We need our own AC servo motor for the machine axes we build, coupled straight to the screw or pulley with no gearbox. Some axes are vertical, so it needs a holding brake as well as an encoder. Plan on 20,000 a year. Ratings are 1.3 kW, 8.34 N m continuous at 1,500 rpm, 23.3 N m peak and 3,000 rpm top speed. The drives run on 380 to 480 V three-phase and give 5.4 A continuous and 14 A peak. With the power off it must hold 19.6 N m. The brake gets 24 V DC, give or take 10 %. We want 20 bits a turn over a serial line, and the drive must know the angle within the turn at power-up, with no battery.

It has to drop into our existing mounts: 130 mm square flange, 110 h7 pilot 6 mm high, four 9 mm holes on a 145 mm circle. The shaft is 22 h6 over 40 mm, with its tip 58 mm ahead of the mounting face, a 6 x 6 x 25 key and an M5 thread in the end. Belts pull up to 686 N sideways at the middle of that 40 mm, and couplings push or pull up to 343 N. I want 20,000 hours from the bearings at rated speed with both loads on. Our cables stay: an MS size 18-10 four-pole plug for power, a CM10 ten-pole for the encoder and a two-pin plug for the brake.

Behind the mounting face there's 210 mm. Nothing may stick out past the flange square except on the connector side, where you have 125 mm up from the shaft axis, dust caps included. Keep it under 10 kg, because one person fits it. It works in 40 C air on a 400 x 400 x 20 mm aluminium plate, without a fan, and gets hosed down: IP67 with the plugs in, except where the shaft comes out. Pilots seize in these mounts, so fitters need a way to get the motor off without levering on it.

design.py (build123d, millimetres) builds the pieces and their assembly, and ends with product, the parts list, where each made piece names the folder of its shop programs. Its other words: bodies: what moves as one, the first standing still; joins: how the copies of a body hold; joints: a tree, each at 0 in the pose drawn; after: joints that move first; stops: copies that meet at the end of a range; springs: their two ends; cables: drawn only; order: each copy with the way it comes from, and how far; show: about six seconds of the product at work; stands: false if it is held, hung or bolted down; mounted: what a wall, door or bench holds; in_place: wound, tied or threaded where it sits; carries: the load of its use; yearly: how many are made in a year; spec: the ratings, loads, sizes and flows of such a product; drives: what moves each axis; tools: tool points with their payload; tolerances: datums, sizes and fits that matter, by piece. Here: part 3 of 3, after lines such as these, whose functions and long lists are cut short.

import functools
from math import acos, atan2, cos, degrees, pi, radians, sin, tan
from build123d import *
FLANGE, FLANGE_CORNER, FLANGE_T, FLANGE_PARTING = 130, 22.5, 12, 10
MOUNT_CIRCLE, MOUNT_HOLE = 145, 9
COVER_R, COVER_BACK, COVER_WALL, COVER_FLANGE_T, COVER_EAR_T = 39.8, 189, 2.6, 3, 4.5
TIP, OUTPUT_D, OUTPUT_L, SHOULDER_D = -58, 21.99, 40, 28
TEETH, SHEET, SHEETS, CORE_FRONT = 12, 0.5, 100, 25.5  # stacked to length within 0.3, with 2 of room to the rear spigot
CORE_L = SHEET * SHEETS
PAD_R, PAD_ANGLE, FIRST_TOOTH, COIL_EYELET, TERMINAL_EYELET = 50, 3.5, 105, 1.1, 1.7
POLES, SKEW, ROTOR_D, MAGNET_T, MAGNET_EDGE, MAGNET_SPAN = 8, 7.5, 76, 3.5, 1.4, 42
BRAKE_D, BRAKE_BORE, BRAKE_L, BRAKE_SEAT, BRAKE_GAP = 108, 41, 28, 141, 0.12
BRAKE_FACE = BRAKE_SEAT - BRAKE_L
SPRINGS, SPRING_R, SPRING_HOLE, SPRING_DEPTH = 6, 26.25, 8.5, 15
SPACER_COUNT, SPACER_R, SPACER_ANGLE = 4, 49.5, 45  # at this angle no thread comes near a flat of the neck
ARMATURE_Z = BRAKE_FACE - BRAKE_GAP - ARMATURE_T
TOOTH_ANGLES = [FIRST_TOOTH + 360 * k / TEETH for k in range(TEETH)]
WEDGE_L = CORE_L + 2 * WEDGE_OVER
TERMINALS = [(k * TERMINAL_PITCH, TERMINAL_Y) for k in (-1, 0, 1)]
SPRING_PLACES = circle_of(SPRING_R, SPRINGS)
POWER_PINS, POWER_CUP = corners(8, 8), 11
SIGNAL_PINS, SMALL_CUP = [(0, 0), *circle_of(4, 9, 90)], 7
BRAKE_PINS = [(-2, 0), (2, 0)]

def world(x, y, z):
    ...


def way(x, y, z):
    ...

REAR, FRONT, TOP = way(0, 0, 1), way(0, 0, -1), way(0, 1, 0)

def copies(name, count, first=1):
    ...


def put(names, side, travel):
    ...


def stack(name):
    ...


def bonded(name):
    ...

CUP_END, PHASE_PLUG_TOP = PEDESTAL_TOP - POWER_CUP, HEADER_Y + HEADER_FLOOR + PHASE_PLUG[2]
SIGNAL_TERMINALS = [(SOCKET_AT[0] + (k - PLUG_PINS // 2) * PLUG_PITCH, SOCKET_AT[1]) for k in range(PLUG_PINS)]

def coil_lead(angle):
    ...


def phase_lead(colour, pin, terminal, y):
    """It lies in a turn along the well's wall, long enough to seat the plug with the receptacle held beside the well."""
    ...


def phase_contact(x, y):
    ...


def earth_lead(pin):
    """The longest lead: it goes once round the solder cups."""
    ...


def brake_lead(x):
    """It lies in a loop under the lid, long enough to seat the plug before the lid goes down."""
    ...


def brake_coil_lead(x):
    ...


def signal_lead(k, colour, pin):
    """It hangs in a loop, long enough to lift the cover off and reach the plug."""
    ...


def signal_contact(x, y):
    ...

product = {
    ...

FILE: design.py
    # Laminations are bonded by their own varnish, and the wound stator by its impregnating resin; frame, core, rings and hub are shrunk on;
    # the three plugs latch in their sockets
    "joins": [
        *bonded("Stator lamination"), *bonded("Rotor lamination"),
        *[[sheet, "Frame-1", "press"] for sheet in copies("Stator lamination", SHEETS)],
        *[[sheet, "Shaft-1", "press"] for sheet in copies("Rotor lamination", SHEETS)],
        *[[name, "Shaft-1", "press"] for name in ("Key-1", "Front bearing inner-1", "Rear bearing inner-1", "Front balance ring-1", "Balance ring-1", "Brake hub-1")],
        ["Front bearing outer-1", "Front bracket-1", "press"], ["Circlip-1", "Shaft-1", "snap"], ["Shaft seal-1", "Front bracket-1", "press"],
        *[[f"Magnet-{k + 1}", "Magnet band-1", "glue"] for k in range(2 * POLES)],
        *[[f"Magnet-{k + 1}", f"Rotor lamination-{SHEETS // 4 + k // POLES * SHEETS // 2}", "glue"] for k in range(2 * POLES)],
        *[[f"Coil-{k + 1}", name, "glue"] for k in range(TEETH) for name in (f"Tooth cap-{k + 1}", f"Tooth cap-{k + 1 + TEETH}", f"Slot liner-{k + 1}")],
        *[[f"Slot wedge-{k + 1}", f"Slot liner-{k + 1}", "glue"] for k in range(TEETH)],
        *[["Connection board-1", cap, "glue"] for cap in copies("Tooth cap", TEETH, TEETH + 1)],
        ["Phase socket-1", "Connection board-1", "solder"], ["Phase plug-1", "Phase socket-1", "press"],
        ["Potting-1", "Brake body-1", "glue"], ["Brake coil-1", "Potting-1", "glue"], ["Brake socket-1", "Brake body-1", "glue"], ["Brake plug-1", "Brake socket-1", "press"],
        ["Encoder disc-1", "Encoder hub-1", "glue"], *[[name, "Encoder board-1", "solder"] for name in (*copies("Optical sensor", 2), "Board socket-1")],
        ["Board plug-1", "Board socket-1", "press"], ["Power cap-1", "Power receptacle-1", "press"],
        ["Small cap-1", "Signal receptacle-1", "press"], ["Small cap-2", "Brake receptacle-1", "press"],
        *[[f"{name} label-1", "Frame-1", "glue"] for name in ("Rating", "Warning", "Round")], ["Voltage label-1", "Rear housing-1", "glue"],
        ["Label film-1", "Rating label-1", "glue"],
    ],
    # The armature is no servo axis: the brake coil draws it from one stop to the other, and the springs return it.
    "joints": [
        {"name": "brake", "type": "slide", "on": "frame", "moves": "armature", "at": world(0, 0, ARMATURE_Z), "axis": REAR, "range": [0, BRAKE_GAP]},
        {"name": "shaft", "type": "hinge", "on": "frame", "moves": "rotor", "at": world(0, 0, 0), "axis": FRONT, "after": {"brake": BRAKE_GAP}},
    ],
    "stops": [{"joint": "brake", "at": 0, "between": ["Armature-1", "Friction disc-1"]}, {"joint": "brake", "at": BRAKE_GAP, "between": ["Armature-1", "Brake body-1"]}],
    "springs": [{"copy": f"Brake spring-{k + 1}", "from": ["armature", world(x, y, BRAKE_FACE - BRAKE_GAP)], "to": ["frame", world(x, y, BRAKE_FACE + SPRING_DEPTH)]}
                for k, (x, y) in enumerate(SPRING_PLACES)],
    "drives": [{"joint": "shaft", "by": ["Coil-1", "Magnet-1"], "rated": 8.34, "peak": 23.3, "speed": 18000, "brake": True}],
    "tools": [{"on": "Shaft-1", "at": world(0, 0, TIP + OUTPUT_L / 2), "payload_kg": 70}],
    # Rails, all from the drive in its cabinet, which also holds the fuses, the stop circuit, safe torque off and the brake relay:
    #   400 V three-phase, limited to 4.9 A continuous and 14 A peak: power receptacle A, B, C -> 1 mm2 FEP leads -> phase plug -> connection board -> four coils in series a phase -> star point
    #   protective earth: power receptacle D -> 1 mm2 lead -> ring lug on a screw of its own, on a bare boss in the rear housing
    #   24 V DC, 0.43 A: brake receptacle -> two leads -> brake plug -> socket in the pot -> brake coil; without it the springs hold the shaft
    #   5 V DC, 0.15 A: signal receptacle -> 5 V, 0 V, RS-485 pair and shield -> board plug -> encoder board -> 3.3 V regulator -> processor and both optical sensors
    # Each receptacle comes to the line with its leads soldered and sleeved, and its plug crimped on.
    "cables": [
        phase_lead("red plastic", POWER_PINS[0], TERMINALS[0], CUP_END - 1.7), phase_lead("white plastic", POWER_PINS[1], TERMINALS[1], CUP_END - 3.7),
        phase_lead("blue plastic", POWER_PINS[3], TERMINALS[2], CUP_END - 5.7), earth_lead(POWER_PINS[2]),
        *[coil_lead(a + side * PAD_ANGLE) for a in TOOTH_ANGLES for side in (-1, 1)],
        *[lead(x) for lead in (brake_lead, brake_coil_lead) for x, _ in BRAKE_PINS],
        *[signal_lead(k, f"{colour} plastic", SIGNAL_PINS[pin]) for k, (colour, pin) in enumerate((("red", 7), ("black", 6), ("blue", 0), ("white", 4), ("green", 3)))],
        *[phase_contact(*p) for p in TERMINALS], *[signal_contact(*p) for p in SIGNAL_TERMINALS],
    ],
    "order": [
        {"group": "ring", "steps": [{"put": ["Connection board-1"]}, put("Phase socket-1", REAR, 5)]},
        # The bonded core is ground outside before its liners go in.
        # The wound stator is flash-tested at 1,800 V, trickled with class F resin and cured.
        {"group": "stator", "steps": [
            *stack("Stator lamination"), put(copies("Slot liner", TEETH), REAR, CORE_L + 10),
            put(copies("Tooth cap", TEETH), FRONT, 10), put(copies("Tooth cap", TEETH, TEETH + 1), REAR, 10),
            {"put": copies("Coil", TEETH), "in_place": "wound"}, put(copies("Slot wedge", TEETH), REAR, WEDGE_L + 10), put("@ring", REAR, 10)]},
        {"group": "wound frame", "steps": [{"put": ["Frame-1"]}, put("@stator", REAR, 75)]},
        {"group": "core", "steps": stack("Rotor lamination")},
        # The bare core is pressed on hot, at 190 C; the magnets follow when it is cold.
        {"group": "rotor", "steps": [
            {"put": ["Shaft-1"]}, put("@core", REAR, 145),
            put(copies("Magnet", POLES), FRONT, 35), put(copies("Magnet", POLES, POLES + 1), REAR, 35), {"put": ["Magnet band-1"], "in_place": "wound"},
            put("Front balance ring-1", FRONT, 90), put("Balance ring-1", REAR, 90), put("Brake hub-1", REAR, 75),
            put(["Rear bearing inner-1", "Rear bearing outer-1"], REAR, 25)]},
        {"group": "magnet pot", "steps": [
            {"put": ["Brake body-1"]}, put("Brake coil-1", FRONT, 25), put("Brake socket-1", TOP, 10), {"put": ["Potting-1"], "in_place": "poured"}]},
        {"group": "housing", "steps": [
            {"put": ["Rear housing-1"]}, put("Bearing O-ring-1", REAR, 15), put("@magnet pot", FRONT, 70), put(copies("Brake spring", SPRINGS), FRONT, 60),
            put(copies("Spacer", SPACER_COUNT), FRONT, 50), put("Armature-1", FRONT, 45), put("Friction disc-1", FRONT, 40), put("Brake plate-1", FRONT, 35),
            put(copies("Brake screw", SPACER_COUNT), FRONT, 75), put("Frame O-ring-2", FRONT, 10), put("Cover O-ring-1", REAR, 10)]},
        # The disc is centred on the hub's bore under a camera before its glue is cured.
        {"group": "code wheel", "steps": [{"put": ["Encoder hub-1"]}, put("Encoder disc-1", REAR, 10)]},
        {"group": "board", "steps": [{"put": ["Encoder board-1"]}, put(copies("Optical sensor", 2), FRONT, 5), put("Board socket-1", REAR, 5)]},
        {"group": "cover", "steps": [
            {"put": ["Encoder cover-1"]}, put("Signal gasket-1", TOP, 10), put("Signal receptacle-1", TOP, 15), put(copies("Short screw", 4, 5), TOP, 25)]},
        {"group": "lid", "steps": [{"put": ["Box lid-1"]}, put("Receptacle O-ring-1", TOP, 5), put("Brake receptacle-1", TOP, 15), put("Receptacle nut-1", way(0, -1, 0), 15)]},
        {"put": ["Front bracket-1"]}, put(["Front bearing inner-1", "Front bearing outer-1"], REAR, 25), put("Bearing retainer-1", REAR, 10),
        put(copies("Retainer screw", 3), REAR, 15), put("Frame O-ring-1", REAR, 10),
        put("@rotor", REAR, 90), put("Circlip-1", FRONT, 65), put("Shaft seal-1", FRONT, 65),
        # A centre in the shaft's tail keeps the magnets off the bore until the housing is on.
        put("@wound frame", REAR, 155), put(copies("Lock washer", 4), FRONT, 15), put(copies("Frame bolt", 4), FRONT, 40),
        # A test plug in the brake's socket frees the disc, and the shaft is rocked; the rear bearing is 6 deep in its bore before the spline meets.
        put("@housing", REAR, 90), put(copies("Lock washer", 4, 5), REAR, 30), put(copies("Frame bolt", 4, 5), REAR, 70),
        put("Wave washer-1", REAR, 15), put("Encoder base-1", REAR, 15), put(copies("Short screw", 3, 9), REAR, 20),
        put("Hub shim-1", REAR, 10), put("@code wheel", REAR, 15), put("Hub screw-1", REAR, 20),
        put("@board", REAR, 15), put(copies("Board screw", 3), REAR, 15), put("Board plug-1", REAR, 10),
        put("@cover", REAR, 35), put(copies("Cover screw", 4), REAR, 45),
        put("Lid gasket-1", TOP, 20), put("Brake plug-1", TOP, 30), put("@lid", TOP, 25), put(copies("Short screw", 4), TOP, 25),
        put("Power gasket-1", TOP, 10), put("Earth lug-1", TOP, 25), put("Earth screw-1", TOP, 30), put("Phase plug-1", TOP, 40),
        put("Power receptacle-1", TOP, 15), put(copies("Power screw", 4), TOP, 30),
        put(["Power cap-1", *copies("Small cap", 2)], TOP, 25), put("Key-1", TOP, 10), put("Rating label-1", TOP, 10), put("Label film-1", TOP, 10),
        put(["Warning label-1", "Round label-1", "Voltage label-1"], way(-1, 0, 0), 20),
    ],
    "show": [{"move": {"brake": BRAKE_GAP}, "seconds": 0.4}, {"move": {"shaft": 90}, "seconds": 0.8}, {"move": {"shaft": 180}, "seconds": 0.8},
             {"move": {"shaft": 900}, "seconds": 2, "steady": True}, {"move": {"shaft": 720}, "seconds": 1.4}, {"move": {"brake": 0}, "seconds": 0.4}],
    "stands": False,
    "mounted": ["Front bracket-1"],
    "carries": [{"on": ["Shaft-1"], "newtons": 686}],
    # IP67 holds with the plugs mated, and not at the shaft, which has a dust seal only
    "spec": {"grams": 9000, "size": [FLANGE, COVER_BACK - TIP, None], "volts": 400, "watts": 1300, "ip": 67, "mates": [["Front bracket-1", f"PCD {MOUNT_CIRCLE}"]],
             "loads": [{"on": "Shaft-1", "newtons": 686, "way": [0, 0, -1], "at": world(0, 0, TIP + OUTPUT_L / 2)},
                       {"on": "Shaft-1", "newtons": 343, "way": REAR, "at": world(0, 0, TIP)}, {"joint": "shaft", "newton_metres": 23.3}]},
}
